We need a compact positioning drive for people who build packaging, wood and print machines. Today their operators change format by cranking a spindle by hand. The drive should slide onto the bare end of a 14 mm h7 spindle, which may run right through it, and lock without marking it. On most machines there's a 13 to 14 mm through hole, 95 mm from the spindle, to stop the drive turning with it. A few will use a 5 mm pin, 30 mm from the spindle, instead.

It has to give 3.2 Nm at 100 rpm and 4.8 Nm for short peaks. It's a 50 W class drive on 24 V and may draw 58 W at full load. The spindles lock themselves, so it needn't hold with the power off, but it must still know its position if someone turns the spindle meanwhile. It talks CANopen through A-coded M12 connectors: supply, bus in, bus out. The machine's safety relay must be able to cut the motor while the bus stays alive. Earth leads have 6.3 mm push-on receptacles, and we want a place for one at each end.

Space is tight. Length at most 165 mm with connectors, without the cable plugs; width 55 mm; depth along the spindle 90 mm, not counting what goes into the machine's hole. On the side away from the plugs the body may reach only 20 mm from the spindle's centre, and the earth connection 27 mm. Keep it under 1.4 kg, since it hangs on the spindle. It'll see dust and splashes, so IP54. We expect 3,000 a year. It's a mid-priced product: cost counts, but not at the price of breakdowns. Processes and suppliers are up to you.

**Design reasoning**

**What the spindle asks for**

3.2 Nm at 100 rpm is 3.2 × 10.47 = 33.5 W at the shaft. The peak of 4.8 Nm sizes teeth, pins and clamp. Held 95 mm from the spindle, the support sees 3.2 / 0.095 = 34 N, or 50 N at the peak. The tight limit is the 20 mm on the far side of the spindle: whatever turns on the output shaft has to live in a narrow nose.

A 50 W brushless motor, 40 mm across and 27 mm long, gives 0.10 Nm at 4,800 rpm, so the ratio is 48:1. A worm would do it in one step, but at about 50% efficiency it gives 0.10 × 48 × 0.5 = 2.4 Nm, which is too little. Spur gears, with greased sleeves and three lip seals, should keep about 72%: 0.10 × 48 × 0.72 = 3.46 Nm. The motor lies parallel to the shaft, 64.5 mm away, so the spindle can pass through.

**Four stages around a hollow shaft**

The wheel before the last has to clear the hollow shaft, and the last wheel has to fit the nose. Three stages are possible on paper. With the nose at its 20 mm limit, a last ratio of 2:1 and the other two alike, the second wheel then needs about 84 teeth within 29 mm, a module near 0.33. Such teeth are barely 0.75 mm high, so errors in the centres count almost double, and the root load per millimetre of module rises by about a third. I take four stages: 16:64, 17:51, 17:40 and 20:34, exactly 48, with modules 0.4, 0.5, 0.6 and 0.8. The price is one more pin and one more mesh.

The nose radius becomes 18 mm. The output wheel is 28.8 mm over its tips, and the third wheel passes the shaft at 0.7 mm. The four centre distances add up to 71.7 mm, so the train zigzags to fit 64.5 mm.

At the peak the last teeth carry 4.8 / 0.0136 = 353 N over 6.7 mm of common width. The third pair works hardest: 235 N over 4.5 mm on a 10.2 mm pinion. Its contact pressure is 190 × 2.5 × √(235 / (4.5 × 10.2) × 1.425) = 1,280 MPa before losses, and it would reach 1,510 MPa if the whole 28% were lost behind it. That calls for case-hardened 16MnCr5. Each gear is turned and hobbed; the first three wheels are pressed onto the ground spigots of the next pinion, the last onto the output shaft.

The three compound gears run with bronze sleeves on fixed, hardened pins. Pins held only in the inner wall would save holes in the cover, but the last 4 mm pin would see 376 × 4.25 + 250 × 10.85 = 4,310 N·mm, or 690 MPa. Held at both ends it sees about 2,040 N·mm, or 325 MPa. So the cover carries the pins' front ends, and dowels set it to the housing.

**Output shaft and its grip**

The shaft is 42CrMo4, bored 14 H7, on two 6803 bearings 57.2 mm apart. The front one takes 376 × 43.95 / 57.2 = 290 N from the teeth and some 70 N from the support at the peak (about 190 N with the 5 mm pin, which sees 4.8 / 0.03 = 160 N), against a static rating around 0.9 kN. A wave washer preloads the rear bearing.

A set screw would mark the spindle. Instead the shaft's front end is a collet with six slits, closed by a stainless clamp ring. Its M3 screw, class 12.9 at 2 Nm, pulls about 2 / (0.2 × 0.003) = 3.3 kN. With the ring hinging at its far side, the grip is 2 × 0.1 × 3.3 kN × 1.76 × 7 mm = 8 Nm, less what it takes to close the collet. Only 1.15 mm of ring stands on each side of the screw's counterbore, and those walls carry the pull. Their stress isn't worked out yet; if it comes near the steel's yield point, the ring must become wider before release.

A 4 mm aluminium lug reaches back to the machine's hole. A step in the cover stops it turning, so one screw holds it. A rubber bush, 13.6 mm across, fills the hole; an M6 bolt draws a nut inside it and swells the rubber. The rubber takes up misalignment and gives a little under load. For the pin version there is a reamed 5 mm hole 30 mm from the shaft.

**Four castings**

At 3,000 a year die casting pays, with milling only on seams, seats and bores. The split follows the rooms: gear cover, gear housing with an inner wall, motor housing, and a connector cap across the rear. One deep housing would save a seam, but would leave no way to mill pin seats and motor seat from both sides.

The two deep housings are zinc, which I draft at 1.4° in the gear chamber. The output wheel then clears the nose wall by about 0.6 mm at its rear. At the 3° I allow inside aluminium, 0.14 mm would remain. Cover and cap are shallow and are aluminium A380, to save weight. All four are powder-coated with the machined faces masked. Those bare faces also form the earth path from the connectors' shells through the cap's screws into both housings, and brass 6.3 mm tabs sit on the cap and on the nose.

Sealant closes the seams, O-rings the connectors, and a lip seal each shaft end. A third lip seal in the inner wall keeps grease from the electronics. The long housing screws run in closed columns outside the sealed room.

**Electronics and leads**

The main board lies behind the motor, its power bridge cooled through a silicone pad into the housing. The sensor board stands under a magnet ring on the output shaft, with 2 mm between board and ring for the sensor. Measuring at the output keeps gear play out of the reading. A battery-backed counter keeps the turns while the supply is off. The bus board in the cap is soldered to the three connectors. Power stage and control have separate supply pins, so the relay can cut one alone.

Supply leads of 0.34 mm² and a signal lead pass a 26 mm wide window in the rear wall. The motor gets three phase leads of 0.5 mm² and one lead for its Hall sensors. A 1.2 mm cast partition keeps leads off the turning shaft. None crosses a moving joint.

**Putting it together**

Pins, dowels and wall seal go into the gear housing first, then the motor with its pinion. The shaft follows through the wall seal, then sensor board, magnet and rear bearing, while the compound gears are still out and the output wheel can be supported. Compound gears 1, 3 and 2 go in, then the front bearing and the cover. The motor housing lies open beside the drive while its leads are plugged in. The cap, torque support and clamp ring come last. Changing the cell means lifting the cap with the supply on, and sealing it again.

**Check against the brief**

- Length: met, 148.1 mm of 165 from the protective cap to the nose's earth screw.
- Far side of the spindle: met, body 18 mm of 20, earth connection with its cast pad 24.1 mm of 27. The pad alone reaches 20.2 mm; the buyer has yet to confirm that it doesn't count as body. If it does, its face must be milled 0.2 mm lower.
- Width: met, 50 mm of 55. Depth: met, 80.4 mm of 90 from the bush's flange to the back.
- Mass: about 1.15 kg by estimate, to be weighed.
- 100 rpm: 4,800 / 48 = 100 at the motor's rated speed, with nothing to spare; to be tested together with the 3.2 Nm.
- 3.2 Nm: to be tested. It needs 67% gear efficiency and I expect 72%.
- 4.8 Nm: to be tested. The 3.4 A limit should give 4.9 Nm, a thin margin. The pressed wheels should hold 1.7 times their peak torque, also an estimate.
- 58 W: to be tested. The gears need 33.5 / 0.72 = 46.5 W, so motor and electronics must reach 80%.
- Spindle, 5 mm pin, M12 connectors and earth receptacles: met in size; the clamp's grip is to be tested.
- 13 to 14 mm hole: to be tested at 14 mm, where the 13.6 mm bush has to swell to fill it.
- Separate motor cut-off: provided. CANopen and position memory: to be tested.
- IP54: to be tested; it depends on hand-applied sealant.
- Breakdowns: not shown. The life of teeth, sleeves, seals and cell, and the heat of long runs, must be calculated once the buyer has given the duty cycle.
- Cost: not costed. Four castings and eight hardened gears are the main parts made to drawing.

design.py (build123d, millimetres) builds the pieces and their assembly, and ends with product, the parts list, where each made piece names the folder of its shop programs. Its other words: bodies: what moves as one, the first standing still; joins: how the copies of a body hold; joints: a tree, each at 0 in the pose drawn; couples: gears, screws, belts and cables; cables: drawn only; order: each copy with the way it comes from, and how far; show: about six seconds of the product at work; part_of: the larger machine; yearly: how many are made in a year; spec: the ratings, loads, sizes and flows of such a product; drives: what moves each axis; tools: tool points with their payload. Part 1 of 2:

FILE: design.py
from functools import cache
from math import acos, atan2, cos, degrees, dist, hypot, pi, radians, sin, sqrt, tan

from build123d import *


# The drive is drawn about its hollow shaft: X toward the nose, Y down, Z along the shaft from the face of the gear cover.

# ---- Outline of the housings, at their common seam
HALF = 25  # half the width
REAR = -88.5  # seat of the connector cap
RIDGE = -19.5  # where the sides start to slope to the nose
SLOPE = 24
NOSE_R = 18
CORNER_R, RIDGE_R, BLEND_R = 4.5, 3, 12
COVER_SEAM, MID_SEAM = 14, 39.5
BACK, BACK_PADS = 77.2, 78.8  # the back face, and its pads at the two ends
BACK_SUNK = (-74, -12.5)  # X range between the pads
GROOVES, GROOVE_X, GROOVE_PITCH = 5, -74.6, 12
GROOVE_W, GROOVE_DEPTH, GROOVE_Z = 5.4, 0.4, (16.5, 75)

# ---- Die casting
WALL = 2.4
STOCK = 0.6  # on the seam faces
SEAT_STOCK = 0.4  # on seats, and on the diameter in bores
ZINC_OUT, ZINC_IN, ALU_OUT, ALU_IN, CORE_DRAFT = 0.6, 1.4, 1.3, 3, 2.2
MOTOR_WALL, MOTOR_DRAFT = 2.2, 1  # at the rim of the deep motor housing
ROOT_R, ROOM_R = 0.8, 1.8  # roots of walls and bosses, upright corners
CORNER_POCKET, CORNER_POCKET_Y, CORNER_POCKET_Z, CORNER_CORE_END = (3.6, 11, 6.5), 17.9, 28, 27.5  # under the cap
SHAFT_ROOM_R, PARTITION = 15.2, 1.2  # a curved wall keeps the leads off the shaft and its magnet
PARTITION_NOTCH_W, PARTITION_NOTCH_Z = 25, 43.3  # the sensor board passes under it
LEAD_IN = 0.3

# ---- Gear cover
NOSE_FACE, BLOCK_END, RING_RELIEF_R = 8.5, -17.2, 18.2
LUG_STEP, LUG_T = -77, 4
RECESS_X, RECESS_Y, RECESS_DEPTH = (-34.2, -18.5), -13.6, 4.3
BOSSES = [(x, y) for x in (-61.7, -26.4) for y in (-18.2, 18.2)]
BOSS_D, BOSS_H, BOSS_HOLE, BOSS_HOLE_Z = 6.3, 1.1, 3, 3.4
TORQUE_PIN, TORQUE_PIN_D, TORQUE_PIN_SINK, TORQUE_PIN_DEPTH = (-30, 0), 5, 6.4, 7  # for the torque pin of the version without a lug

# ---- Screws and dowels of the housings
COVER_SCREWS = [(-50, -21), (-50, 21)]
NOSE_SCREWS = [(-9.2, -16.4), (-9.2, 16.4)]
LUG_SCREW = (-83.7, 0)
TIE_SCREWS_NOSE, TIE_SCREWS_REAR = [(-16, -17.2), (-16, 17.2)], [(-78.6, -19.3), (-78.6, 19.3)]
TIE_SCREWS = TIE_SCREWS_NOSE + TIE_SCREWS_REAR
TIE_COLUMN_R, TIE_CORE_D, TIE_CORE_L = 2.7, 2.9, 9  # the screws run in closed columns, outside the sealed room
DOWELS, DOWEL_D, DOWEL_L, DOWEL_DEPTH = [(-84.3, 21.2), (-20.5, -21.6)], 3, 8, 4.5
BACK_DOWELS = [(x, -y) for x, y in DOWELS]  # of the middle seam
TIGHT, SLIP, REAM_STOCK, REAM_RUNOUT = -0.02, 0.02, 0.2, 0.6  # reamed holes for ground pins
M3_CLEAR, M3_SINK, M3_THREAD = 3.4, 6, 8
M25_CLEAR, M25_THREAD, BOARD_THREAD = 2.9, 5.8, 5.1
PITCH = {2.5: 0.45, 3: 0.5, 4: 0.7, 6: 1}

# ---- Gear train, 4 x 3 x 40/17 x 34/20 = 48
STAGES = {1: (0.4, 16, 64, 0.3), 2: (0.5, 17, 51, 0.4), 3: (0.6, 17, 40, 0.4), 4: (0.8, 20, 34, 0)}  # module, pinion, wheel, shift
PRESSURE_ANGLE, BACKLASH = 20, 0.03  # each gear's teeth are thinner by this
PINION_Z = {1: (25.3, 30.3), 2: (12.6, 25.8), 3: (17, 24.8), 4: (23.7, 31.4)}
WHEEL_Z = {1: (25.8, 29.8), 2: (13, 17), 3: (19.2, 23.7), 4: (24.7, 31.7)}  # gears that overlap pass each other at 1 mm
WHEEL_BORE = {1: 7, 2: 8.5, 3: 12, 4: 18}
PINION_MOUTH = 3.4
PIN_D, PIN_L = {1: 3, 2: 4, 3: 4}, {1: 28, 2: 30, 3: 30}
PIN_END = {1: 34.2, 2: 36.8, 3: 36.8}  # floors of the blind holes that the pins are pressed into
PRESS = {1: 0.025, 2: 0.03, 3: 0.035, 4: 0.04}  # largest interference of the wheels: their seats are ground to h6, their bores to H6
RUN, SLEEVE_GAP = 0.03, 0.04  # play on the pins; the sleeves are bonded in, so that their bores keep their size
COVER_PAD, WALL_PAD, PAD_D, PIN_HOLE_Z = 11.7, {1: 31.1, 2: 32.3, 3: 32.3}, 8.4, 5.8  # thrust faces at the ends of the pins
THRUST_T, END_PLAY, SLEEVE_EDGE = 0.5, 0.2, 0.2
# By pin diameter: a sleeve's shank, its collar that the gear seats on, and its grease pocket, measured from the shank's end
SLEEVE_D, SLEEVE_COLLAR_D, GREASE_POCKET, GREASE_DEPTH = {3: 5, 4: 6}, {3: 6.4, 4: 7.2}, {3: (5, 9), 4: (6.5, 12.5)}, 0.2
INNER_WALL, WALL_BOSS_Z = (33, 36), 39
MOTOR_AT, SECOND_PIN_ANGLE = (-64.5, 0), 152

# ---- Motor
MOTOR_D, MOTOR_L, MOTOR_PILOT, MOTOR_PCD, MOTOR_SHAFT, SHAFT_FLAT = 40, 27, 14, 22, 3, 1

# ---- Hollow shaft
BORE = 14  # H7, for a 14 h7 machine spindle
RELIEF_D, RELIEF_Z = 14.2, (21, 35)  # where the output wheel's press fit narrows the bore
COLLET_D, COLLET_Z = 16, (0.6, 7)
NECK_D, NECK_END = 16.3, 9.7  # stops the clamp ring; the seal's lip passes over it and the slits without touching
SLITS, SLIT_W, SLIT_END, SLIT_ANGLE = 6, 1.5, 9.5, 45
JOURNAL_D, BEARING_D, BEARING_W = 17, 26, 5  # 6803
JOURNAL_PRESS, BEARING_SEAT_D = 0.01, BEARING_D + SLIP  # tight on the shaft, sliding in the housings
SEAL_D, SEAL_W, SEAL_PRESS, LIP_PRESS = 23, 3, 0.2, 0.3
SEAL_STOP_D, SEAL_STOP_T = 21, 0.7  # the rims that the two outer seals are pressed against
TRACK_D, TRACK_LEAD, TAIL_D = 16.9, (0.9, 1.5), 16  # the bearings pass over the seals' tracks without touching
WALL_SEAL_D, WALL_SEAL_W, WALL_SEAL_BOSS_R = 28, 4, 16.2  # keeps the grease in the gear chamber
FRONT_BEARING, REAR_BEARING, SPIGOT_R = 12.3, 69.5, 14.7
WAVE_GAP, WAVE_T = 0.5, 0.3  # the wave washer lies flat when the shaft has moved 0.2
WAVE_BORE, WAVE_D, WAVE_FREE = 21, 25.7, 1.45  # three waves; it clears the bearing's inner ring
CIRCLIP_D, CIRCLIP_T, CIRCLIP_GROOVE = 16.2, 1, 1.1  # groove to DIN 471
CIRCLIP_W = 2.4  # an inverted ring: its lugs point inward, and keep off the bearing's outer ring
COLLAR_D, COLLAR_CONE, SHAFT_HOLE = 22, (37, 39), 23  # the output wheel's shoulder, and the track of the wall's seal
HUB_SHOULDER_D, HUB_Z, BODY_D = 20, 43.1, 19
MAGNET_D, MAGNET_BORE, MAGNET_T, HUB_FLANGE, GLUE_GAP = 27, 21, 2.5, 1.5, 0.05

# ---- Clamp ring
RING_D, RING_Z, RING_ANGLE = 35, (-0.3, 8), 71
RING_SLIT, RING_SLOT_W, RING_SLOT_END, RING_MOUTH, RING_EDGE = 0.8, 2.5, 15, 1, 0.5  # both faces are alike, so it fits either way round
RING_SCREW_R, RING_SCREW_SEAT, RING_SCREW_L, RING_THREAD = 12.4, 2.9, 10, 11  # the thread's depth is from the seat
RING_CBORE = 6  # for an ISO 4762 M3 head, plain or knurled; the walls beside it carry the screw's pull
RING_NOTCH_R, RING_NOTCH_D, RING_NOTCH_FLOOR = 14.2, 6, 4.6  # takes the feather edge off the counterbore

# ---- Torque support
BUSH_AT, LUG_HALF, LUG_TIP_R, LUG_SLOPE, LUG_BEND_R, LUG_GAP, LUG_BOLT_HOLE = (-95, 0), 23.5, 8.5, 31, 7, 0.35, 6.1
BUSH_D, BUSH_TIP_D, BUSH_L, BUSH_FLANGE_D, BUSH_FLANGE_T, BUSH_BORE = 13.6, 13, 13.8, 17.5, 1.6, 6.4  # for a hole of 13 to 14
BUSH_WASHER_T, BUSH_BOLT_TURN = 0.7, 33
NUT_D, NUT_L, NUT_WAIST, NUT_SUNK = 9, 7, 8, 0.6  # brass nut in the bush

# ---- Connector cap, drawn about its seat: X toward the gear cover, Y up, Z outward
CAP_Z, CAP_L, CAP_W, CAP_H, CAP_R, CAP_WALL = 44.5, 58.5, 43, 13.5, 3, 2
PORT_WALL, SPOT_STOCK = 3, 0.3
PORT_SEAT = CAP_H - PORT_WALL
CAP_FLOOR = PORT_SEAT - SPOT_STOCK
CAP_SCREW_X, CAP_SCREW_Y, CAP_CBORE = 25.5, 17.5, 5.8
# Machined faces stay bare: the earth path runs from the tab through the cap to the connectors' shells, and through its screws into both housings
CAP_SCREW_SEAT, CAP_SCREW_SEAT_D, PORT_SEAT_D, EARTH_PAD_D, EARTH_PAD_H = CAP_H - WALL, 5, 18.4, 7.4, 0.4
CAP_SCREWS = [(i * CAP_SCREW_X, j * CAP_SCREW_Y) for i in (-1, 1) for j in (-1, 1)]
PORT_X, PORT_Y = 12.3, 10.5
PORT_D, PORT_FLAT, SHELL_FLAT, PORT_CORNER_R = 16.1, 7.35, 7.3, 1.5  # D-shaped panel holes for M16 x 1.5 connectors
SUPPLY_PORT, BUS_IN_PORT, BUS_OUT_PORT = PORTS = [(PORT_X, PORT_Y), (-PORT_X, PORT_Y), (-PORT_X, -PORT_Y)]
EARTH_AT, EARTH_BOSS_Z = (PORT_X, -14), 8.7
M16_END, M12_END, PLUG_TIP, SOCKET_END = 7.5, 18.3, 19.7, 15.5  # IEC 61076-2-101
LOCK_NUT_AF, LOCK_NUT_CORNERS, LOCK_NUT_T, LOCK_NUT_TURNS = 18, 20, 2.8, (13, 43, 0)
PORT_FLANGE_D, PORT_FLANGE_T, PORT_BORE, PORT_REAR, PORT_PIN_R, PORT_PIN_D, PORT_PIN_HOLE = 18, 2.2, 10, 6, 2.5, 1, 1.3
ORING_NECK, ORING_CORD, ORING_BORE, ORING_W = 14, 1.3, 16.2, 1.5  # squeezed by 15% in the port
EARTH_SCREW_L = 5
WINDOW_W, WINDOW_Z = 26, (61.5, 69)  # for the leads to the cap

# ---- Earth tabs, 6.3 x 0.8 blade to DIN 46244
TAB_T, TAB_W, TAB_BACK, TAB_FLAT, TAB_HOLE = 0.8, 7.6, 4, 4, 4.3
BLADE_W, BLADE_L, TAB_SHOULDER, TAB_ANGLE, TAB_R, BLADE_HOLE, BLADE_HOLE_AT, BLADE_TIP = 6.3, 9.5, 1.5, 45, 0.8, 1.7, 4, 1
NOSE_TAB_Y, NOSE_TAB_Z, NOSE_TAB_TURN, NOSE_TAB_FLAT, NOSE_PAD_X, NOSE_PAD_W = 2.5, 30.4, 28, 5.5, 20.2, 8
NOSE_PAD_END, NOSE_PAD_STEP = 5, 2  # the pad ends under the foot, and leaves the whole blade free for a receptacle

# ---- Boards
BOARD_T, BOARD_HOLE, BOARD_R = 1.6, 2.7, 1
FLOOR, MAIN_BOARD_Z = 74.5, 70  # inside of the motor housing, back of the main board
MAIN_SCREWS = [(x, y) for x in (-71, -28.5) for y in (-16, 16)]
MAIN_OUTLINE = [(-83, 13.5), (-74.6, 13.5), (-74.6, 20), (-24.5, 20), (-24.5, 14), (-17, 14)]  # one half
PAD_AT, PAD_SIZE, PAD_R, PAD_T, PAD_GAP, PAD_RIM = (-49.5, -10), (27, 12), 1.5, 2, 1.7, 0.8  # thermal pad behind the bridge
LAMPS, PIPE_D, PIPE_L = [(-37.6, 4.6), (-32.6, 4.6)], 3, 6  # RUN and ERROR, seen through the back
SENSOR_SCREWS = [(-40, -6), (-28.5, 16)]
SENSOR_OUTLINE = [(-43.5, 20), (-24.5, 20), (-24.5, 15.5), (-10.6, 8)]  # one half
SENSOR_R = 13.4
BUS_OUTLINE = [(-26, 13), (-21, 13), (-21, 19), (21, 19), (21, 13), (26, 13)]  # one half, from the middle of the cap
BUS_BOARD_T, BUS_BOARD_SEAT = 1.2, CAP_H - PORT_REAR
BUS_BOARD_X = REAR - BUS_BOARD_SEAT
BUS_BOSSES, BUS_BOSS_D, BUS_THREAD, BUS_PILOT = [(22.8, 3.5), (-22.8, 0)], 5, 4.5, 5.2  # in the cap
BUS_SCREWS = [(-x, y) for x, y in BUS_BOSSES]
# Headers, at the middle of their bodies on the board
MAIN_POWER, MAIN_BUS, MAIN_PHASES, MAIN_HALL, MAIN_ENCODER = (-77.5, -6.1), (-79, 7.2), (-21.5, -6.5), (-20.5, 7.5), (-38.9, 16)
SENSOR_HEADER, BUS_POWER, BUS_SIGNAL = (-33.5, -15.5), (1.9, 11.5), (13, 2)

BASE = (Align.CENTER, Align.CENTER, Align.MIN)
SHAFT = (0, 0)


def centres(stage):
    module, pinion, wheel, _ = STAGES[stage]
    return module * (pinion + wheel) / 2


def toward(point, length, angle):
    return (point[0] + length * cos(radians(angle)), point[1] + length * sin(radians(angle)))


def bearing_of(a, b):
    return degrees(atan2(b[1] - a[1], b[0] - a[0]))


def between(a, to_a, b, to_b):
    """The point at given distances from a and b."""
    d = dist(a, b)
    return toward(a, to_a, bearing_of(a, b) + degrees(acos((to_a**2 + d**2 - to_b**2) / (2 * to_a * d))))


AXIS = {0: MOTOR_AT, 4: SHAFT, 3: toward(SHAFT, centres(4), 180)}  # stage n goes from axis n - 1 to axis n
AXIS[2] = toward(AXIS[3], centres(3), SECOND_PIN_ANGLE)
AXIS[1] = between(AXIS[2], centres(2), AXIS[0], centres(1))
PINS = [AXIS[n] for n in PIN_D]
MOTOR_SCREWS = [toward(MOTOR_AT, MOTOR_PCD / 2, bearing_of(MOTOR_AT, AXIS[1]) + a) for a in (60, 180, 300)]
WAVE_SEAT = REAR_BEARING + BEARING_W + WAVE_GAP
FRONT_SEAL, REAR_SEAL, WALL_SEAL = NOSE_FACE + SEAL_STOP_T, BACK_PADS - SEAL_STOP_T, WALL_BOSS_Z - WALL_SEAL_W  # the shoulders of the seals


# ======== Features that several pieces share ========


def outline(inset=0.0, rear=REAR):
    """The housing's section, inset from what it is at the middle seam."""
    half, nose = HALF - inset, NOSE_R - inset
    ridge = RIDGE - inset * tan(radians(SLOPE / 2))
    foot = ridge + (half - nose) / tan(radians(SLOPE))
    side = [(0, nose), (foot, nose), (ridge, half), (rear + inset, half)]
    with BuildSketch() as section:
        with BuildLine():
            Polyline(*side, *[(x, -y) for x, y in reversed(side)])
            ThreePointArc((0, -nose), (nose, 0), (0, nose))
        make_face()
        for x, r in ((foot, BLEND_R + inset), (ridge, RIDGE_R), (rear + inset, max(CORNER_R - inset, ROOM_R + 0.2))):
            fillet([v for v in section.vertices() if abs(v.X - x) < 1e-4], r)
    return section.face()


def panel(x0, x1, y0, y1, r=0.0):
    with BuildSketch() as plate:
        with Locations(((x0 + x1) / 2, (y0 + y1) / 2)):
            RectangleRounded(abs(x1 - x0), abs(y1 - y0), r) if r else Rectangle(abs(x1 - x0), abs(y1 - y0))
    return plate.face()


def disc(at, r):
    with BuildSketch() as shape:
        with Locations(at):
            Circle(r)
    return shape.face()


def column(at, angle, r):
    """A screw column that runs into the wall which lies toward angle."""
    with BuildSketch() as shape:
        with Locations(toward(at, 5, angle)):
            SlotCenterToCenter(10, 2 * r, rotation=angle)
    return shape.face()


def outward(at):
    """The way to the nearest side wall."""
    return (90 - SLOPE * (at[0] > RIDGE)) * (1 if at[1] > 0 else -1)


def room(section, *standing):
    """A section less what stands in it, with round corners."""
    with BuildSketch() as shape:
        add(section)
        add(standing, mode=Mode.SUBTRACT)
        offset(amount=-ROOM_R)
        offset(amount=ROOM_R + 1)
        offset(amount=-1)
    return shape.faces().sort_by(SortBy.AREA)[-1]


def drafted(face, z0, z1, angle, edge=0.0):
    """A prism that narrows from z0 to z1; edge rounds its small end."""
    solid = Solid.extrude(face, (0, 0, abs(z1 - z0)))
    if angle:
        solid = solid.draft(solid.faces().filter_by(Plane.XY, reverse=True), Plane.XY, angle)
    if edge:
        solid = solid.fillet(edge, solid.faces().sort_by(Axis.Z)[-1].edges())
    return (solid if z1 > z0 else solid.mirror(Plane.XY)).moved(Location((0, 0, z0)))


def footed(face, root, top, angle, radius=0.6):
    """A drafted block with a fillet round its root."""
    way = 1 if top > root else -1
    with BuildPart() as block:
        add(drafted(offset(face, radius + 0.1, mode=Mode.PRIVATE).face(), root, root - way * 0.5, 0))
        add(drafted(face, root, top, angle))
        fillet(block.faces().filter_by(Plane.XY).sort_by(Axis.Z)[1].inner_wires().edges(), radius)
    return block.part


def turned(*points):
    """A solid of revolution about Z through (r, z) or (r, z, fillet)."""
    with BuildPart() as part:
        with BuildSketch(Plane.XZ) as section:
            with BuildLine():
                Polyline(*[p[:2] for p in points], close=True)
            make_face()
            for r, z, radius in (p for p in points if len(p) > 2):
                fillet(section.vertices().sort_by_distance((r, z, 0))[0], radius)
        revolve(axis=Axis.Z)
    return part.part


def at_each(points, solid, mode=Mode.ADD):
    with Locations(*points):
        add(solid, mode=mode)


def bosses(points, d, root, top, draft, radius=ROOT_R):
    """Drafted bosses, d across at the top, with a fillet at the root."""
    way = 1 if top > root else -1
    foot = d / 2 + abs(top - root) * tan(radians(draft))
    under, rim = root - way * 0.5, foot + radius + 0.1
    at_each(points, turned((0, under), (rim, under), (rim, root), (foot, root, radius), (d / 2, top), (0, top)))


def cored(points, d, mouth, floor, draft=CORE_DRAFT):
    """Tapered cast holes, d across at the mouth."""
    at_each(points, turned((0, mouth), (d / 2, mouth), (d / 2 - abs(floor - mouth) * tan(radians(draft)), floor), (0, floor)), Mode.SUBTRACT)


def hole_shape(d, mouth, floor, sink=0.0):
    way, edge = (1 if floor > mouth else -1), (sink - d) / 2
    start = [(sink / 2, mouth), (d / 2, mouth + way * edge)] if sink else [(d / 2, mouth)]
    return turned((0, mouth), *start, (d / 2, floor), (0, floor))


def holes(points, d, mouth, floor, sink=0.0):
    """Machined holes; sink is the diameter of a 90 degree countersink or lead-in."""
    at_each(points, hole_shape(d, mouth, floor, sink), Mode.SUBTRACT)


def fits(points, d, mouth, floor):
    holes(points, d, mouth, floor, round(d, 1) + 2 * LEAD_IN)


def reamed(points, d, mouth, floor):
    """Blind holes for pins; the drill goes on past the reamer."""
    fits(points, d, mouth, floor)
    holes(points, round(d) - REAM_STOCK, mouth, floor + (REAM_RUNOUT if floor > mouth else -REAM_RUNOUT))


def pilot_depth(d, depth):
    """The tap drill goes two pitches past the thread."""
    return depth + 2 * PITCH[d]


def tapped(points, d, mouth, depth):
    """Blind tapped holes; depth has the sign of the way in."""
    way = 1 if depth > 0 else -1
    holes(points, d, mouth, mouth + depth)
    holes(points, d - PITCH[d], mouth, mouth + way * pilot_depth(d, abs(depth)))


def on_rear(y, z):
    """A place on the cap's seat, with its Z pointing into the housing."""
    return Plane((REAR, y, z), x_dir=(0, 1, 0), z_dir=(1, 0, 0)).location


def cap_screw_places(z):
    return [on_rear(side * CAP_SCREW_Y, z) for side in (-1, 1)]


def grooves(z0, depth0, z1, depth1):
    """The five grooves in each side, from z0 to z1."""
    side = lambda z: HALF - abs(z - MID_SEAM) * tan(radians(ZINC_OUT))
    y0, y1, w = side(z0) - depth0, side(z1) - depth1, GROOVE_W / 2 - GROOVE_DEPTH
    with BuildPart() as cutters:
        with BuildSketch(Plane.XY.offset(z0)):
            with Locations(*[(GROOVE_X + k * GROOVE_PITCH, y0) for k in range(GROOVES)]):
                Polygon((-w, 0), (w, 0), (w + 1, 1), (-w - 1, 1), align=None)
        extrude(amount=hypot(y1 - y0, z1 - z0), dir=(0, y1 - y0, z1 - z0))
        mirror(about=Plane.XZ)
    return cutters.part


def ribbed_shell(z0, z1, edge=0.0):
    """The outside of a ribbed housing, drafted from the middle seam; the cap's seat is square to it."""
    with BuildPart() as shell:
        add(drafted(outline(rear=REAR - 0.6), z0, z1, ZINC_OUT, edge))
        split(bisect_by=Plane.YZ.offset(REAR), keep=Keep.TOP)
    return shell.part


def face_off(z0=None, z1=None):
    if z0 is not None:
        split(bisect_by=Plane.XY.offset(z0), keep=Keep.TOP)
    if z1 is not None:
        split(bisect_by=Plane.XY.offset(z1), keep=Keep.BOTTOM)


# ======== Castings ========

CAP_SCREW_Z = (CAP_Z - CAP_SCREW_X, CAP_Z + CAP_SCREW_X)
FRONT_SCREWS = COVER_SCREWS + NOSE_SCREWS + [LUG_SCREW]
NOSE_PAD = Plane((NOSE_PAD_X, NOSE_TAB_Y, NOSE_TAB_Z), x_dir=(0, 0, 1), z_dir=(1, 0, 0)).location * Rot(0, 0, NOSE_TAB_TURN)


def corner_blocks(end):
    """What fills the two rear corners for the cap's screws, as far as X = end."""
    return [panel(REAR - 5, end, s * (CAP_SCREW_Y - 3), s * (HALF + 5)) for s in (-1, 1)]


def cap_screw_cores(z):
    return [place * turned((0, 0), (1, 0), (0.77, 5), (0, 5)) for place in cap_screw_places(z)]


def rear_cores():
    """The pockets and the screw holes that are cast into the gear housing under the cap."""
    width, length, depth = CORNER_POCKET
    pocket = drafted(panel(-width / 2, width / 2, -length / 2, length / 2, 1.2), 0, depth, CORE_DRAFT + 0.2, 0.4)
    return [on_rear(side * CORNER_POCKET_Y, CORNER_POCKET_Z) * pocket for side in (-1, 1)] + cap_screw_cores(CAP_SCREW_Z[0])


@cache
def gear_housing_casting():
    front, back = COVER_SEAM - STOCK, MID_SEAM + STOCK
    near, far = INNER_WALL
    tie_columns = [column(p, outward(p), 2.8) for p in TIE_SCREWS]
    with BuildPart() as casting:
        add(ribbed_shell(back, front))
        add(drafted(panel(NOSE_R - WALL, NOSE_PAD_X + SEAT_STOCK, NOSE_TAB_Y - NOSE_PAD_W / 2, NOSE_TAB_Y + NOSE_PAD_W / 2), back, NOSE_TAB_Z - 5, 1))
        fillet(casting.edges(Select.NEW), 0.55)
        add(grooves(back, GROOVE_DEPTH, GROOVE_Z[0], -0.01), mode=Mode.SUBTRACT)
        # gear chamber
        columns = [column(p, outward(p), 2.8) for p in COVER_SCREWS + NOSE_SCREWS] + [column(LUG_SCREW, 180, 2.8)]
        chamber = room(outline(WALL + 0.1), *columns, *tie_columns, column(DOWELS[1], -90, 2.8), *corner_blocks(-78))
        add(drafted(chamber, front, near, ZINC_IN, ROOT_R), mode=Mode.SUBTRACT)
        for n, pad in WALL_PAD.items():
            bosses([AXIS[n]], PAD_D, near, pad - SEAT_STOCK, 10, 0.4)
        bosses(SENSOR_SCREWS, 4.5, near, near - 1.2, 10, 0.4)
        # motor side
        tray = room(outline(WALL), *tie_columns, column(BACK_DOWELS[1], 90, 2.8), *corner_blocks(-81.3))
        add(drafted(tray, back, WALL_BOSS_Z, ALU_IN), mode=Mode.SUBTRACT)
        seal_boss = [disc(SHAFT, WALL_SEAL_BOSS_R), column(PINS[2], 0, 3.5)]
        add(drafted(room(offset(tray, -0.2, mode=Mode.PRIVATE), *seal_boss), WALL_BOSS_Z, far + SEAT_STOCK, ALU_IN, 0.4), mode=Mode.SUBTRACT)
        bosses(SENSOR_SCREWS, 5.5, far + SEAT_STOCK, back, ALU_IN, 0.4)
        bosses([PINS[1]], 7, far + SEAT_STOCK, WALL_BOSS_Z, ALU_IN, 0.4)
        # cored holes
        add(drafted(disc(SHAFT, (WALL_SEAL_D - SEAT_STOCK) / 2), WALL_BOSS_Z, WALL_SEAL + SEAT_STOCK, 3, 0.4), mode=Mode.SUBTRACT)
        cored([SHAFT], SHAFT_HOLE + 0.2, WALL_SEAL + SEAT_STOCK, near, 2.4)
        cored([MOTOR_AT], MOTOR_PILOT - SEAT_STOCK, far + SEAT_STOCK, near, 3)
        cored(FRONT_SCREWS, 2.2, front, COVER_SEAM + 6)
        cored(TIE_SCREWS, 2.2, back, MID_SEAM - 6)
        for n in (2, 3):
            cored([AXIS[n]], 3.5, WALL_PAD[n] - SEAT_STOCK, PIN_END[n], 3)
        # the rear corners are cored out
        cored(TIE_SCREWS_REAR, 3.6, front, CORNER_CORE_END)
        for (x, y), mouth, floor in ((DOWELS[0], front, COVER_SEAM + DOWEL_DEPTH), (BACK_DOWELS[0], back, MID_SEAM - DOWEL_DEPTH)):
            cored([(x, y)], DOWEL_D - 0.4, mouth, floor, 2.6)
            cored([(x, -y)], DOWEL_D, mouth, floor, 2.6)
        add(rear_cores(), mode=Mode.SUBTRACT)
    return casting.part


def make_gear_housing():
    near, far = INNER_WALL
    with BuildPart() as housing:
        add(gear_housing_casting())
        face_off(COVER_SEAM, MID_SEAM)
        # gear side
        for n, d in PIN_D.items():
            holes([AXIS[n]], 10, WALL_PAD[n] - 1, WALL_PAD[n])
            reamed([AXIS[n]], d + TIGHT, WALL_PAD[n], PIN_END[n])
        holes([MOTOR_AT], MOTOR_PILOT, near - 0.1, far)
        holes(MOTOR_SCREWS, M3_CLEAR, near, far + 1, M3_SINK)
        reamed(DOWELS, DOWEL_D + TIGHT, COVER_SEAM, COVER_SEAM + DOWEL_DEPTH)
        tapped(FRONT_SCREWS, 3, COVER_SEAM, M3_THREAD)
        # motor side
        holes([MOTOR_AT], MOTOR_D + 1, MID_SEAM, far)
        fits([MOTOR_AT], MOTOR_PILOT, far, near)
        reamed(BACK_DOWELS, DOWEL_D + TIGHT, MID_SEAM, MID_SEAM - DOWEL_DEPTH)
        tapped(TIE_SCREWS, 3, MID_SEAM, -M3_THREAD)
        fits([SHAFT], WALL_SEAL_D, WALL_BOSS_Z, WALL_SEAL)
        tapped(SENSOR_SCREWS, 2.5, MID_SEAM, -BOARD_THREAD)
        # ends
        tapped(cap_screw_places(CAP_SCREW_Z[0]), 2.5, 0, M25_THREAD)
        split(bisect_by=Plane.YZ.offset(NOSE_PAD_X), keep=Keep.BOTTOM)
        at_each([NOSE_PAD], drafted(panel(NOSE_PAD_END, NOSE_R, -NOSE_PAD_W, NOSE_PAD_W), 0, -NOSE_PAD_STEP, 0), Mode.SUBTRACT)
        holes([NOSE_PAD], 4, 1, NOSE_R - WALL - 1.5 - NOSE_PAD_X)
    return housing.part


@cache
def motor_housing_casting():
    rim = MID_SEAM - STOCK
    plateau, shaft_room = MAIN_BOARD_Z + PAD_GAP, (NOSE_R - MOTOR_WALL - SHAFT_ROOM_R, 0)
    (px, py), (pw, ph) = PAD_AT, PAD_SIZE
    round_pad = lambda more: panel(px - pw / 2 - more, px + pw / 2 + more, py - ph / 2 - more, py + ph / 2 + more, PAD_R + more)
    with BuildPart() as casting:
        add(ribbed_shell(rim, BACK_PADS, ROOT_R))
        add(drafted(panel(*BACK_SUNK, -2 * HALF, 2 * HALF), BACK_PADS + 0.1, BACK, 10), mode=Mode.SUBTRACT)
        add(grooves(rim, GROOVE_DEPTH, GROOVE_Z[1], GROOVE_DEPTH), mode=Mode.SUBTRACT)
        tie_columns = [column(p, outward(p), TIE_COLUMN_R) for p in TIE_SCREWS]
        dowel_columns = [column(BACK_DOWELS[0], -135, 2.7), column(BACK_DOWELS[1], 90, 2.7)]
        inside = room(outline(MOTOR_WALL), *tie_columns, *dowel_columns, disc(shaft_room, SHAFT_ROOM_R + PARTITION))
        add(drafted(inside, rim, FLOOR, MOTOR_DRAFT, ROOT_R), mode=Mode.SUBTRACT)
        # the shaft's own room, whose floor holds the bearing
        add(drafted(disc(shaft_room, SHAFT_ROOM_R), rim, REAR_BEARING - 0.5, MOTOR_DRAFT, ROOT_R), mode=Mode.SUBTRACT)
        add(drafted(panel(RIDGE, -4, -PARTITION_NOTCH_W / 2, PARTITION_NOTCH_W / 2), rim, PARTITION_NOTCH_Z, ALU_IN, ROOT_R), mode=Mode.SUBTRACT)
        # bosses for the cap and the main board, and the plateau that cools the bridge
        for s in (-1, 1):
            add(footed(panel(REAR + 1.5, -80.2, s * (CAP_SCREW_Y - 3.2), s * (HALF - 2), 1.5), FLOOR, CAP_SCREW_Z[1] - 2.8, 2.2, 0.4))
        bosses(MAIN_SCREWS, 5.2, FLOOR, MAIN_BOARD_Z, ALU_IN)
        add(footed(round_pad(2.4), FLOOR, plateau - PAD_RIM, 10))
        add(drafted(round_pad(0.6), plateau - PAD_RIM, plateau, 10, 0.4), mode=Mode.SUBTRACT)
        add(drafted(round_pad(0), BACK, plateau + 2.6, 10, ROOT_R), mode=Mode.SUBTRACT)
        # cored holes
        cored([SHAFT], BEARING_D - SEAT_STOCK, REAR_BEARING - 0.5, WAVE_SEAT - SEAT_STOCK)
        cored([SHAFT], SEAL_D - SEAT_STOCK, WAVE_SEAT - SEAT_STOCK, REAR_SEAL - SEAT_STOCK, 3)
        cored([SHAFT], SEAL_STOP_D, BACK_PADS, REAR_SEAL - SEAT_STOCK, 6)
        cored(TIE_SCREWS, TIE_CORE_D, rim, rim + TIE_CORE_L)
        cored(TIE_SCREWS, TIE_CORE_D, BACK_PADS, BACK_PADS - TIE_CORE_L)
        add(cap_screw_cores(CAP_SCREW_Z[1]), mode=Mode.SUBTRACT)
        middle, high = sum(WINDOW_Z) / 2, WINDOW_Z[1] - WINDOW_Z[0]
        at_each([on_rear(0, middle)], drafted(panel(-WINDOW_W / 2, WINDOW_W / 2, -high / 2, high / 2, 1.5), 0, 4, 3.5), Mode.SUBTRACT)
    return casting.part


def make_motor_housing():
    with BuildPart() as housing:
        add(motor_housing_casting())
        face_off(MID_SEAM)
        fits([SHAFT], BEARING_SEAT_D, REAR_BEARING - 0.5, WAVE_SEAT)
        fits([SHAFT], SEAL_D, WAVE_SEAT, REAR_SEAL)
        fits(LAMPS, PIPE_D, BACK, FLOOR)
        reamed(BACK_DOWELS, DOWEL_D + SLIP, MID_SEAM, MID_SEAM + DOWEL_DEPTH)
        tapped(MAIN_SCREWS, 2.5, MAIN_BOARD_Z, BOARD_THREAD)
        holes(TIE_SCREWS_NOSE, M3_CLEAR, BACK_PADS, MID_SEAM, M3_SINK + 2 * (BACK_PADS - BACK))
        holes(TIE_SCREWS_REAR, M3_CLEAR, BACK_PADS, MID_SEAM, M3_SINK)
        tapped(cap_screw_places(CAP_SCREW_Z[1]), 2.5, 0, M25_THREAD)
    return housing.part


@cache
def gear_cover_casting():
    rim, spigot = COVER_SEAM + STOCK, FRONT_BEARING + BEARING_W
    inset = (MID_SEAM - COVER_SEAM) * tan(radians(ZINC_OUT))
    x0, x1 = RECESS_X
    with BuildPart() as casting:
        add(drafted(outline(inset, REAR - inset), rim, 0, ALU_OUT, 0.4))
        # inside
        columns = [column(p, outward(p), 2.9) for p in COVER_SCREWS] + [column(LUG_SCREW, 180, 2.9), column(DOWELS[0], 135, 2.8), column(DOWELS[1], -90, 2.8)]
        inside = room(outline(WALL + 0.1), panel(BLOCK_END - 2.3, HALF, -HALF, HALF), *columns)
        ledge = RECESS_DEPTH + WALL
        add(drafted(inside, rim, ledge, ALU_IN, 0.6), mode=Mode.SUBTRACT)
        behind_steps = [panel(REAR, LUG_STEP + WALL - 0.4, -HALF, HALF), panel(x0 - WALL + 0.4, 0, -HALF, RECESS_Y + WALL - 0.4)]
        behind_bosses = [column((x, y), outward((x, y)), 3) for x, y in BOSSES]
        add(drafted(room(offset(inside, -1.05, mode=Mode.PRIVATE), *behind_steps, *behind_bosses), ledge, WALL, ALU_IN + 1.8, 0.6), mode=Mode.SUBTRACT)
        bosses(PINS[:1], 6, WALL, COVER_PAD + SEAT_STOCK, ALU_IN)
        bosses(PINS[1:], PAD_D - 0.8, WALL, COVER_PAD + SEAT_STOCK, ALU_IN)
        bosses([TORQUE_PIN], TORQUE_PIN_D + 4, WALL, TORQUE_PIN_DEPTH + 3.2, ALU_IN)
        for a, b in ((PINS[0], PINS[1]), (PINS[1], TORQUE_PIN), (TORQUE_PIN, PINS[2])):
            at_each([Location(a, bearing_of(a, b))], footed(panel(0, dist(a, b), -1.3, 1.3, 1), WALL, TORQUE_PIN_DEPTH + 2, ALU_IN + 0.8))
        bosses([SHAFT], 2 * (SPIGOT_R + SEAT_STOCK), rim, spigot, 4.8, 0.6)
        # steps of the outside
        with BuildSketch(mode=Mode.PRIVATE) as nose:
            add(panel(BLOCK_END, HALF, -HALF - 5, HALF + 5))
            Circle(RING_RELIEF_R)
        add(drafted(nose.face(), 0, NOSE_FACE, 1.7, 0.55), mode=Mode.SUBTRACT)
        add(drafted(panel(REAR - 5, LUG_STEP + 0.1, -HALF - 5, HALF + 5), 0, LUG_T, 2.4), mode=Mode.SUBTRACT)
        add(drafted(panel(x0, x1, -HALF - 5, RECESS_Y, 1), 0, RECESS_DEPTH, ALU_IN, 0.55), mode=Mode.SUBTRACT)
        for x, y in BOSSES:
            bosses([(x, y)], BOSS_D, RECESS_DEPTH if x > x0 and y < 0 else 0, -BOSS_H, ALU_IN, 0.3)
        # cored holes
        cored(BOSSES, BOSS_HOLE + 0.1, -BOSS_H, BOSS_HOLE_Z, 4.5)
        cored([TORQUE_PIN], TORQUE_PIN_D - 0.5, 0, TORQUE_PIN_DEPTH - 0.5, 4)
        cored(PINS[1:], 3.5, COVER_PAD + SEAT_STOCK, PIN_HOLE_Z + 0.5, 4)
        cored([SHAFT], BEARING_D - SEAT_STOCK, spigot, FRONT_BEARING + SEAT_STOCK, 4.5)
        cored([SHAFT], SEAL_D - SEAT_STOCK, FRONT_BEARING + SEAT_STOCK, FRONT_SEAL + SEAT_STOCK, 5)
        cored([SHAFT], SEAL_STOP_D, NOSE_FACE, FRONT_SEAL + SEAT_STOCK, 9)
    return casting.part


def make_gear_cover():
    spigot = FRONT_BEARING + BEARING_W
    with BuildPart() as cover:
        add(gear_cover_casting())
        # the seam is milled round the spigot of the bearing
        with BuildSketch(Plane.XY.offset(COVER_SEAM)):
            add(panel(REAR - 5, HALF, -HALF - 5, HALF + 5))
            Circle(SPIGOT_R, mode=Mode.SUBTRACT)
        extrude(amount=BEARING_W, mode=Mode.SUBTRACT)
        fits([SHAFT], BEARING_SEAT_D, spigot, FRONT_BEARING)
        fits([SHAFT], SEAL_D, FRONT_BEARING, FRONT_SEAL)
        holes(PINS, 10, COVER_SEAM, COVER_PAD)
        for n, d in PIN_D.items():
            reamed([AXIS[n]], d + SLIP, COVER_PAD, PIN_HOLE_Z)
        reamed(DOWELS, DOWEL_D + SLIP, COVER_SEAM, COVER_SEAM - DOWEL_DEPTH)
        reamed([TORQUE_PIN], TORQUE_PIN_D, 0, TORQUE_PIN_DEPTH)
        holes([TORQUE_PIN], TORQUE_PIN_D, 0, 1, TORQUE_PIN_SINK)
        holes(COVER_SCREWS, M3_CLEAR, 0, COVER_SEAM, M3_SINK)
        holes(NOSE_SCREWS, M3_CLEAR, NOSE_FACE, COVER_SEAM, M3_SINK)
        holes([LUG_SCREW], M3_CLEAR, 0, COVER_SEAM)
    return cover.part


def port_section(stock=0.0):
    """The D-shaped hole that clocks a connector and takes its cable's torque; the flat is toward +Y."""
    with BuildSketch() as section:
        Circle(PORT_D / 2 - stock)
        split(bisect_by=Plane.XZ.offset(stock - PORT_FLAT), keep=Keep.TOP)
        fillet(section.vertices().group_by(Axis.Y)[-1], PORT_CORNER_R)
    return section.face()


@cache
def connector_cap_casting():
    step = PORT_SEAT + ORING_W - SPOT_STOCK
    grown = (CAP_H + STOCK) * tan(radians(ALU_OUT))
    x, y = CAP_L / 2 + grown, CAP_W / 2 + grown
    with BuildPart() as casting:
        add(drafted(panel(-x, x, -y, y, CAP_R + grown), -STOCK, CAP_H, ALU_OUT, 0.4))
        x, y = x - CAP_WALL + 0.3, y - CAP_WALL + 0.3
        corners = [panel(u - 3.2 * u / abs(u), 2 * u, v - 3.2 * v / abs(v), 2 * v, 3.2) for u, v in CAP_SCREWS]
        add(drafted(room(panel(-x, x, -y, y), *corners), -STOCK, CAP_FLOOR, ALU_IN - 0.2, 0.4), mode=Mode.SUBTRACT)
        bosses([EARTH_AT], 7.4, CAP_FLOOR, EARTH_BOSS_Z, 5.5, 0.6)
        bosses([EARTH_AT], EARTH_PAD_D, CAP_H, CAP_H + EARTH_PAD_H + SPOT_STOCK, 10, 0.3)
        bosses(BUS_BOSSES, BUS_BOSS_D, CAP_FLOOR, BUS_BOARD_SEAT - SPOT_STOCK, ALU_IN, 0.4)
        cored(PORTS, ORING_BORE - SEAT_STOCK, CAP_FLOOR, step, 7)
        at_each(PORTS, drafted(port_section(SEAT_STOCK / 2), CAP_H, step, 7), Mode.SUBTRACT)
        cored(CAP_SCREWS, CAP_CBORE, CAP_H, CAP_SCREW_SEAT + SPOT_STOCK, 6)
        cored(CAP_SCREWS, M25_CLEAR - 0.3, -STOCK, 4, 4.5)
    return casting.part


def make_connector_cap():
    with BuildPart() as cap:
        add(connector_cap_casting())
        face_off(0, CAP_H + EARTH_PAD_H)
        # inside
        holes(PORTS, PORT_SEAT_D, 0, PORT_SEAT)
        fits(PORTS, ORING_BORE, PORT_SEAT, PORT_SEAT + ORING_W)
        at_each(PORTS, drafted(port_section(), PORT_SEAT, CAP_H, 0), Mode.SUBTRACT)
        holes(BUS_BOSSES, BUS_BOSS_D + 1, BUS_BOARD_SEAT - 1, BUS_BOARD_SEAT)
        holes(BUS_BOSSES, 2.5, BUS_BOARD_SEAT, BUS_BOARD_SEAT + BUS_THREAD)
        holes(BUS_BOSSES, 2.5 - PITCH[2.5], BUS_BOARD_SEAT, BUS_BOARD_SEAT + BUS_PILOT)
        holes(CAP_SCREWS, M25_CLEAR, 0, CAP_H)
        holes([EARTH_AT], 4, 0, CAP_H + EARTH_PAD_H)
        # outside
        holes(CAP_SCREWS, CAP_SCREW_SEAT_D, CAP_H, CAP_SCREW_SEAT)
    return cap.part


# ======== Gears ========


def tip_diameter(module, teeth, shift):
    return module * (teeth + 2 + 2 * shift)


def gear_face(module, teeth, shift):
    """Involute teeth, the first on +X."""
    alpha, pitch = radians(PRESSURE_ANGLE), module * teeth / 2
    base, tip, root = pitch * cos(alpha), tip_diameter(module, teeth, shift) / 2, pitch - module * (1.25 - shift)
    involute = lambda a: tan(a) - a
    half = (module * (pi / 2 + 2 * shift * tan(alpha)) - BACKLASH) / (2 * pitch) + involute(alpha)
    width = lambda r: degrees(half - involute(acos(min(base / r, 1))))
    start = max(base, root)
    radii = [start + (tip - start) * f for f in (0, 0.1, 0.3, 0.6, 1)]
    edges = []
    for k in range(teeth):
        a = 360 * k / teeth
        up, down = ([toward(SHAFT, r, a + s * width(r)) for r in radii] for s in (-1, 1))
        feet = [toward(SHAFT, root, a + turn) for turn in (-width(start), width(start), 180 / teeth, 360 / teeth - width(start))]
        edges += [Edge.make_spline(up), Edge.make_three_point_arc(up[-1], toward(SHAFT, tip, a), down[-1]), Edge.make_spline(down), Edge.make_three_point_arc(*feet[1:])]
        if start > root:
            edges += [Edge.make_line(feet[0], up[0]), Edge.make_line(down[0], feet[1])]
    face = Face(Wire(edges))
    return face if face.normal_at().Z > 0 else -face


def pinion_teeth(stage):
    module, teeth, _, shift = STAGES[stage]
    return module, teeth, shift


def wheel_teeth(stage):
    module, _, teeth, shift = STAGES[stage]
    return module, teeth, -shift


def pinion_bore(stage):
    return MOTOR_SHAFT + RUN if stage == 1 else SLEEVE_D[PIN_D[stage - 1]]


def bore_through(d, z0, z1, edge=LEAD_IN):
    holes([SHAFT], d, z0, z1, d + 2 * edge)
    holes([SHAFT], d, z1, z0, d + 2 * edge)


def flatted(d, flat):
    """The section of the motor's shaft, with its flat toward +X."""
    with BuildSketch() as section:
        Circle(d / 2)
        split(bisect_by=Plane.YZ.offset(flat), keep=Keep.BOTTOM)
    return section.face()


def pinion(stage):
    """A pinion; the motor's has a flat in its bore, and the others a spigot for the wheel of the stage before."""
    z0, z1 = PINION_Z[stage]
    with BuildPart() as gear:
        extrude(gear_face(*pinion_teeth(stage)).moved(Location((0, 0, z0))), amount=z1 - z0)
        if stage > 1:
            r, (w0, w1) = (WHEEL_BORE[stage - 1] + PRESS[stage - 1]) / 2, WHEEL_Z[stage - 1]
            root, end, lead = (w0, w1, -LEAD_IN) if w0 >= z1 else (w1, w0, LEAD_IN)
            add(turned((0, root), (r, root), (r, end + lead), (r - LEAD_IN, end), (0, end)))
            z0, z1 = min(z0, w0), max(z1, w1)
            bore_through(pinion_bore(stage), z0, z1)
        else:
            extrude(flatted(pinion_bore(1), SHAFT_FLAT + RUN / 2).moved(Location((0, 0, z0))), amount=z1 - z0, mode=Mode.SUBTRACT)
            for mouth, way in ((z0, 1), (z1, -1)):
                holes([SHAFT], 2 * SHAFT_FLAT, mouth, mouth + way, PINION_MOUTH)
    return gear.part


def wheel(stage):
    z0, z1 = WHEEL_Z[stage]
    with BuildPart() as gear:
        extrude(gear_face(*wheel_teeth(stage)).moved(Location((0, 0, z0))), amount=z1 - z0)
        bore_through(WHEEL_BORE[stage], z0, z1)
    return gear.part


def make_motor_pinion():
    return pinion(1)


def make_second_pinion():
    return pinion(2)


def make_third_pinion():
    return pinion(3)


def make_fourth_pinion():
    return pinion(4)


def make_first_wheel():
    return wheel(1)


def make_second_wheel():
    return wheel(2)


def make_third_wheel():
    return wheel(3)


def make_output_wheel():
    return wheel(4)


SLEEVE_Z = {n: (COVER_PAD + THRUST_T + END_PLAY, pad - THRUST_T - END_PLAY) for n, pad in WALL_PAD.items()}
# Whole length and shank; gear 3 has the sleeve of gear 2, turned end for end
SLEEVE_L = {PIN_D[n]: (SLEEVE_Z[n][1] - SLEEVE_Z[n][0], seat - SLEEVE_Z[n][0]) for n, seat in ((1, WHEEL_Z[1][1]), (2, PINION_Z[3][1]))}


def sleeve_contour(pin):
    """(r, z) of the outside, from the shank's end."""
    (length, shank), r, collar = SLEEVE_L[pin], (SLEEVE_D[pin] - SLEEVE_GAP) / 2, SLEEVE_COLLAR_D[pin] / 2
    return [(r - SLEEVE_EDGE, 0), (r, SLEEVE_EDGE), (r, shank), (collar, shank), (collar, length)]


def grease_pocket(pin):
    (z0, z1), r = GREASE_POCKET[pin], (pin + RUN) / 2
    return [(r, z0), (r + GREASE_DEPTH, z0 + 1), (r + GREASE_DEPTH, z1 - 1), (r, z1)]


def sleeve(pin):
    length, (z0, z1) = SLEEVE_L[pin][0], GREASE_POCKET[pin]
    with BuildPart() as bush:
        add(turned((0, 0), *sleeve_contour(pin), (0, length)))
        bore_through(pin + RUN, 0, length, SLEEVE_EDGE)
        add(turned((0, z0), *grease_pocket(pin), (0, z1)), mode=Mode.SUBTRACT)
    return bush.part


def make_small_sleeve():
    return sleeve(3)


def make_large_sleeve():
    return sleeve(4)


# ======== Output ========

CIRCLIP_Z = FRONT_BEARING + BEARING_W
CIRCLIP_GROOVE_Z = CIRCLIP_Z + CIRCLIP_T - CIRCLIP_GROOVE  # the bearing presses the circlip against the groove's rear flank
RELIEF = [(BORE / 2, RELIEF_Z[0]), (RELIEF_D / 2, RELIEF_Z[0] + 0.5), (RELIEF_D / 2, RELIEF_Z[1] - 0.5), (BORE / 2, RELIEF_Z[1])]

def shaft_contour():
    """(r, z) of the outside, stretch by stretch, with a lead-in wherever a seal, a bearing or the wheel is pushed on."""
    collet, neck, track, journal = (COLLET_D - RUN) / 2, NECK_D / 2, TRACK_D / 2, (JOURNAL_D + JOURNAL_PRESS) / 2
    seat, collar, shoulder, body = (WHEEL_BORE[4] + PRESS[4]) / 2, COLLAR_D / 2, HUB_SHOULDER_D / 2, BODY_D / 2
    (start, stop), (w0, w1), rear_end = COLLET_Z, WHEEL_Z[4], REAR_BEARING + BEARING_W
    return {
        "collet": [(collet - 0.2, start), (collet, start + 0.4), (collet, stop), (neck, stop + neck - collet), (neck, NECK_END)],
        "front seats": [(track, NECK_END + TRACK_LEAD[0]), (track, FRONT_BEARING - LEAD_IN), (journal, FRONT_BEARING), (journal, w0 - 0.6), (seat, w0), (seat, w1)],
        "collar": [(collar, w1), (collar, COLLAR_CONE[0])],
        "body": [(shoulder, COLLAR_CONE[1]), (shoulder, HUB_Z), (body, HUB_Z), (body, REAR_BEARING - LEAD_IN), (body - LEAD_IN, REAR_BEARING)],
        "rear seats": [(journal, REAR_BEARING), (journal, rear_end), (track, rear_end + LEAD_IN), (track, BACK_PADS - TRACK_LEAD[1])],
        "tail": [(TAIL_D / 2, BACK_PADS)],
    }


def make_hollow_shaft():
    start = COLLET_Z[0]
    with BuildPart() as shaft:
        add(turned((0, start), *[p for stretch in shaft_contour().values() for p in stretch], (0, BACK_PADS)))
        bore_through(BORE, start, BACK_PADS)
        add(turned((0, RELIEF_Z[0]), *RELIEF, (0, RELIEF_Z[1])), mode=Mode.SUBTRACT)
        with BuildSketch(Plane.XY.offset(CIRCLIP_GROOVE_Z)):
            Circle(JOURNAL_D)
            Circle(CIRCLIP_D / 2, mode=Mode.SUBTRACT)
        extrude(amount=CIRCLIP_GROOVE, mode=Mode.SUBTRACT)
        with BuildSketch():
            with PolarLocations(BORE / 2, SLITS):
                Rectangle(6, SLIT_W)
        extrude(amount=SLIT_END, mode=Mode.SUBTRACT)
    return shaft.part


RING_SCREW = Plane((RING_SCREW_R, -RING_SCREW_SEAT, sum(RING_Z) / 2), x_dir=(1, 0, 0), z_dir=(0, -1, 0)).location


def make_clamp_ring():
    (z0, z1), r, bore = RING_Z, RING_D / 2, COLLET_D / 2
    with BuildPart() as ring:
        add(turned((bore + RING_MOUTH, z0), (r - RING_EDGE, z0), (r, z0 + RING_EDGE), (r, z1 - RING_EDGE), (r - RING_EDGE, z1), (bore + RING_MOUTH, z1), (bore, z1 - RING_MOUTH), (bore, z0 + RING_MOUTH)))
        with BuildSketch(Plane.XY.offset(z0)):
            add(panel(0, RING_D, -RING_SLIT / 2, RING_SLIT / 2))
            with Locations((-RING_SLOT_END / 2, 0)):
                SlotOverall(RING_SLOT_END, RING_SLOT_W)
        extrude(amount=z1 - z0, mode=Mode.SUBTRACT)
        holes([RING_SCREW], RING_CBORE, 0, RING_D)
        holes([RING_SCREW * Location((RING_NOTCH_R - RING_SCREW_R, 0, 0))], RING_NOTCH_D, RING_NOTCH_FLOOR - RING_SCREW_SEAT, RING_D)
        holes([RING_SCREW], M3_CLEAR, 0, -RING_SCREW_SEAT)
        tapped([RING_SCREW], 3, 0, -RING_THREAD)
    return ring.part


def make_magnet_hub():
    bore, seat, end = (BODY_D + GLUE_GAP) / 2, (MAGNET_BORE - GLUE_GAP) / 2, MAGNET_T + HUB_FLANGE
    with BuildPart() as hub:
        add(turned((0, 0), (seat - LEAD_IN, 0), (seat, LEAD_IN), (seat, MAGNET_T), (MAGNET_D / 2, MAGNET_T), (MAGNET_D / 2, end), (0, end)))
        bore_through(2 * bore, 0, end)
    return hub.part


# ======== Torque support and earth tab ========


def lug_outline():
    a = radians(LUG_SLOPE)
    knee = BUSH_AT[0] + (LUG_HALF * sin(a) - LUG_TIP_R) / cos(a)
    side = [toward(BUSH_AT, LUG_TIP_R, 180 - LUG_SLOPE), (knee, LUG_HALF), (LUG_STEP - LUG_GAP, LUG_HALF)]
    with BuildSketch() as plate:
        with BuildLine():
            Polyline(*side, *[(x, -y) for x, y in reversed(side)])
            ThreePointArc(side[0], toward(BUSH_AT, LUG_TIP_R, 180), (side[0][0], -side[0][1]))
        make_face()
        fillet([v for v in plate.vertices() if abs(v.X - knee) < 1e-4], LUG_BEND_R)
    return plate.face()


def make_torque_lug():
    with BuildPart() as lug:
        extrude(lug_outline(), amount=LUG_T, dir=(0, 0, 1))
        holes([BUSH_AT], LUG_BOLT_HOLE, 0, LUG_T)
        holes([LUG_SCREW], M3_CLEAR, 0, LUG_T, M3_SINK)
    return lug.part


NUT_Z = (BUSH_L - NUT_SUNK - NUT_L, BUSH_L - NUT_SUNK)


def nut_contour():
    """(r, z) of the nut's outside; the rubber keys into its waist."""
    (z0, z1), r, waist = NUT_Z, NUT_D / 2, NUT_WAIST / 2
    return [(r, z0), (r, z0 + 2), (waist, z0 + 2), (waist, z1 - 2), (r, z1 - 2), (r, z1)]


def make_bush_nut():
    with BuildPart() as nut:
        add(turned((3, NUT_Z[0]), *nut_contour(), (3, NUT_Z[1])))
    return nut.part


def make_torque_bush():
    flange = BUSH_FLANGE_D / 2
    with BuildPart() as bush:
        add(turned((BUSH_BORE / 2, 0), (flange, 0), (flange, BUSH_FLANGE_T, 0.5), (BUSH_D / 2, BUSH_FLANGE_T, 0.6), (BUSH_TIP_D / 2, BUSH_L, 0.9),
                   (NUT_D / 2 + 0.1, BUSH_L), *reversed(nut_contour()), (BUSH_BORE / 2, NUT_Z[0])))
    return bush.part


def blade_tab(angle, flat):
    bend = Location((flat, 0, TAB_T + TAB_R)) * Rot(0, -angle, 0) * Location((0, 0, -TAB_T - TAB_R))
    w, b = TAB_W / 2, BLADE_W / 2
    blade = [(0, w), (TAB_SHOULDER, w), (TAB_SHOULDER, b), (BLADE_L - BLADE_TIP, b), (BLADE_L, b - BLADE_TIP)]
    with BuildPart() as tab:
        with BuildSketch() as foot:
            add(panel(-TAB_BACK, flat, -w, w))
            fillet(foot.vertices().group_by(Axis.X)[0], 0.5)
            Circle(TAB_HOLE / 2, mode=Mode.SUBTRACT)
        extrude(amount=TAB_T)
        if angle:
            revolve(tab.faces().sort_by(Axis.X)[-1], Axis((flat, 0, TAB_T + TAB_R), (0, -1, 0)), angle)
        with BuildSketch(Plane(bend)):
            Polygon(*[(x, -y) for x, y in blade], *reversed(blade), align=None)
            with Locations((BLADE_L - BLADE_HOLE_AT, 0)):
                Circle(BLADE_HOLE / 2, mode=Mode.SUBTRACT)
        extrude(amount=TAB_T)
    return tab.part


def make_earth_tab():
    return blade_tab(TAB_ANGLE, TAB_FLAT)


def make_nose_tab():
    return blade_tab(0, NOSE_TAB_FLAT)


# ======== Boards ========


def board_outline(half):
    with BuildSketch() as shape:
        with BuildLine():
            Polyline(*[(x, -y) for x, y in half], *reversed(half), close=True)
        make_face()
        fillet(shape.vertices(), BOARD_R)
    return shape.face()


def bare_board(half, screws, thickness=BOARD_T, pins=()):
    with BuildPart() as board:
        extrude(board_outline(half), amount=thickness, dir=(0, 0, 1))
        holes(screws, BOARD_HOLE, 0, thickness)
        if pins:
            holes(pins, PORT_PIN_HOLE, 0, thickness)
    return board.part


def contact_places(count, male=True):
    """Contacts 1 to 5 of an A-coded M12 (IEC 61076-2-101), seen from outside. The key is toward +X, between 1 and 2; a plug counts anticlockwise, a socket clockwise."""
    return [toward(SHAFT, PORT_PIN_R, (90 * k - 45) * (1 if male else -1)) for k in range(4)] + [SHAFT] * (count - 4)


CONTACTS = {SUPPLY_PORT: contact_places(4), BUS_IN_PORT: contact_places(5), BUS_OUT_PORT: contact_places(5, male=False)}


def make_main_board():
    return bare_board(MAIN_OUTLINE, MAIN_SCREWS)


def make_sensor_board():
    return bare_board(SENSOR_OUTLINE, SENSOR_SCREWS)


def make_bus_board():
    return bare_board(BUS_OUTLINE, BUS_SCREWS, BUS_BOARD_T, pins=[(-u - x, v + y) for (u, v), places in CONTACTS.items() for x, y in places])


def make_thermal_pad():
    with BuildPart() as pad:
        with BuildSketch():
            RectangleRounded(*PAD_SIZE, PAD_R)
        extrude(amount=PAD_T)
    return pad.part


# ======== Bought parts ========


def hexalobular(size, top, depth):
    """Cuts a six-lobe recess, size across its lobes."""
    with BuildSketch(Plane.XY.offset(top), mode=Mode.PRIVATE) as star:
        Circle(size / 2)
        with PolarLocations(0.54 * size, 6):
            Circle(0.18 * size, mode=Mode.SUBTRACT)
    extrude(star.sketch, amount=-depth, mode=Mode.SUBTRACT)


def screw(d, length, head, recess):
    """head: (r, z) from the shank out and up to the top."""
    with BuildPart() as part:
        add(turned((0, -length), (0.38 * d, -length), (d / 2, 0.12 * d - length), *head, (0, head[-1][1])))
        hexalobular(recess, head[-1][1], 0.35 * d)
    return part.part


def countersunk_screw(length):  # M3, to ISO 14581 or DIN 965
    return screw(3, length, [(1.5, -1.5), (2.75, -0.25), (2.75, 0)], 2.8)


def cheese_screw(length):  # ISO 14580 M2.5
    return screw(2.5, length, [(1.25, 0), (2.25, 0), (2.25, 1.8, 0.4)], 2.4)


def make_earth_screw():  # ISO 14583 M4
    return screw(4, EARTH_SCREW_L, [(2, 0), (3.8, 0), (3.8, 2.2, 1.2), (1.9, 3.1)], 3.4)


def socket_screw(d, length, head, key):
    with BuildPart() as part:
        add(turned((0, -length), (0.39 * d, -length), (d / 2, 0.11 * d - length), (d / 2, 0), *head, (0, head[-1][1])))
        with BuildSketch(Plane.XY.offset(head[-1][1])):
            RegularPolygon(key / 2, 6, major_radius=False)
        extrude(amount=-0.55 * d, mode=Mode.SUBTRACT)
    return part.part


def make_clamp_screw():  # ISO 4762 M3
    return socket_screw(3, RING_SCREW_L, [(2.75, 0), (2.75, 2.7), (2.48, 3)], 2.5)


def hexagon(across, z0, z1, corners, edge):
    """A hexagon with its corners turned off to a diameter, and chamfered."""
    with BuildPart() as part:
        with BuildSketch(Plane.XY.offset(z0)):
            RegularPolygon(across / 2, 6, major_radius=False)
        extrude(amount=z1 - z0)
        r, face = corners / 2, corners / 2 - edge / tan(radians(30))
        add(turned((0, z0), (face, z0), (r, z0 + edge), (r, z1 - edge), (face, z1), (0, z1)), mode=Mode.INTERSECT)
    return part.part


def make_bush_bolt():  # ISO 4017 M6 x 20; a spanner reaches it from the side, and swells the bush in the machine's hole
    with BuildPart() as bolt:
        add(hexagon(10, 0, 4, 11.5, 0.45))
        add(turned((0, -20), (2.4, -20), (3, -19.4), (3, 0), (0, 0)))
    return bolt.part


def ring(bore, outside, length):
    with BuildPart() as part:
        with BuildSketch():
            Circle(outside / 2)
            Circle(bore / 2, mode=Mode.SUBTRACT)
        extrude(amount=length)
    return part.part


def pin(d, length):
    return turned((0, 0), (d / 2 - 0.3, 0), (d / 2, 0.3), (d / 2, length - 0.3), (d / 2 - 0.3, length), (0, length))


def make_bearing_inner():
    """With its row of balls, which runs in the outer ring's groove."""
    bore, r, w = JOURNAL_D / 2, 9.7, BEARING_W
    return turned((bore, 0.3), (bore + 0.3, 0), (r, 0), (r, 1.7), (10.5, 1.7), (10.5, w - 1.7), (r, w - 1.7), (r, w), (bore + 0.3, w), (bore, w - 0.3))
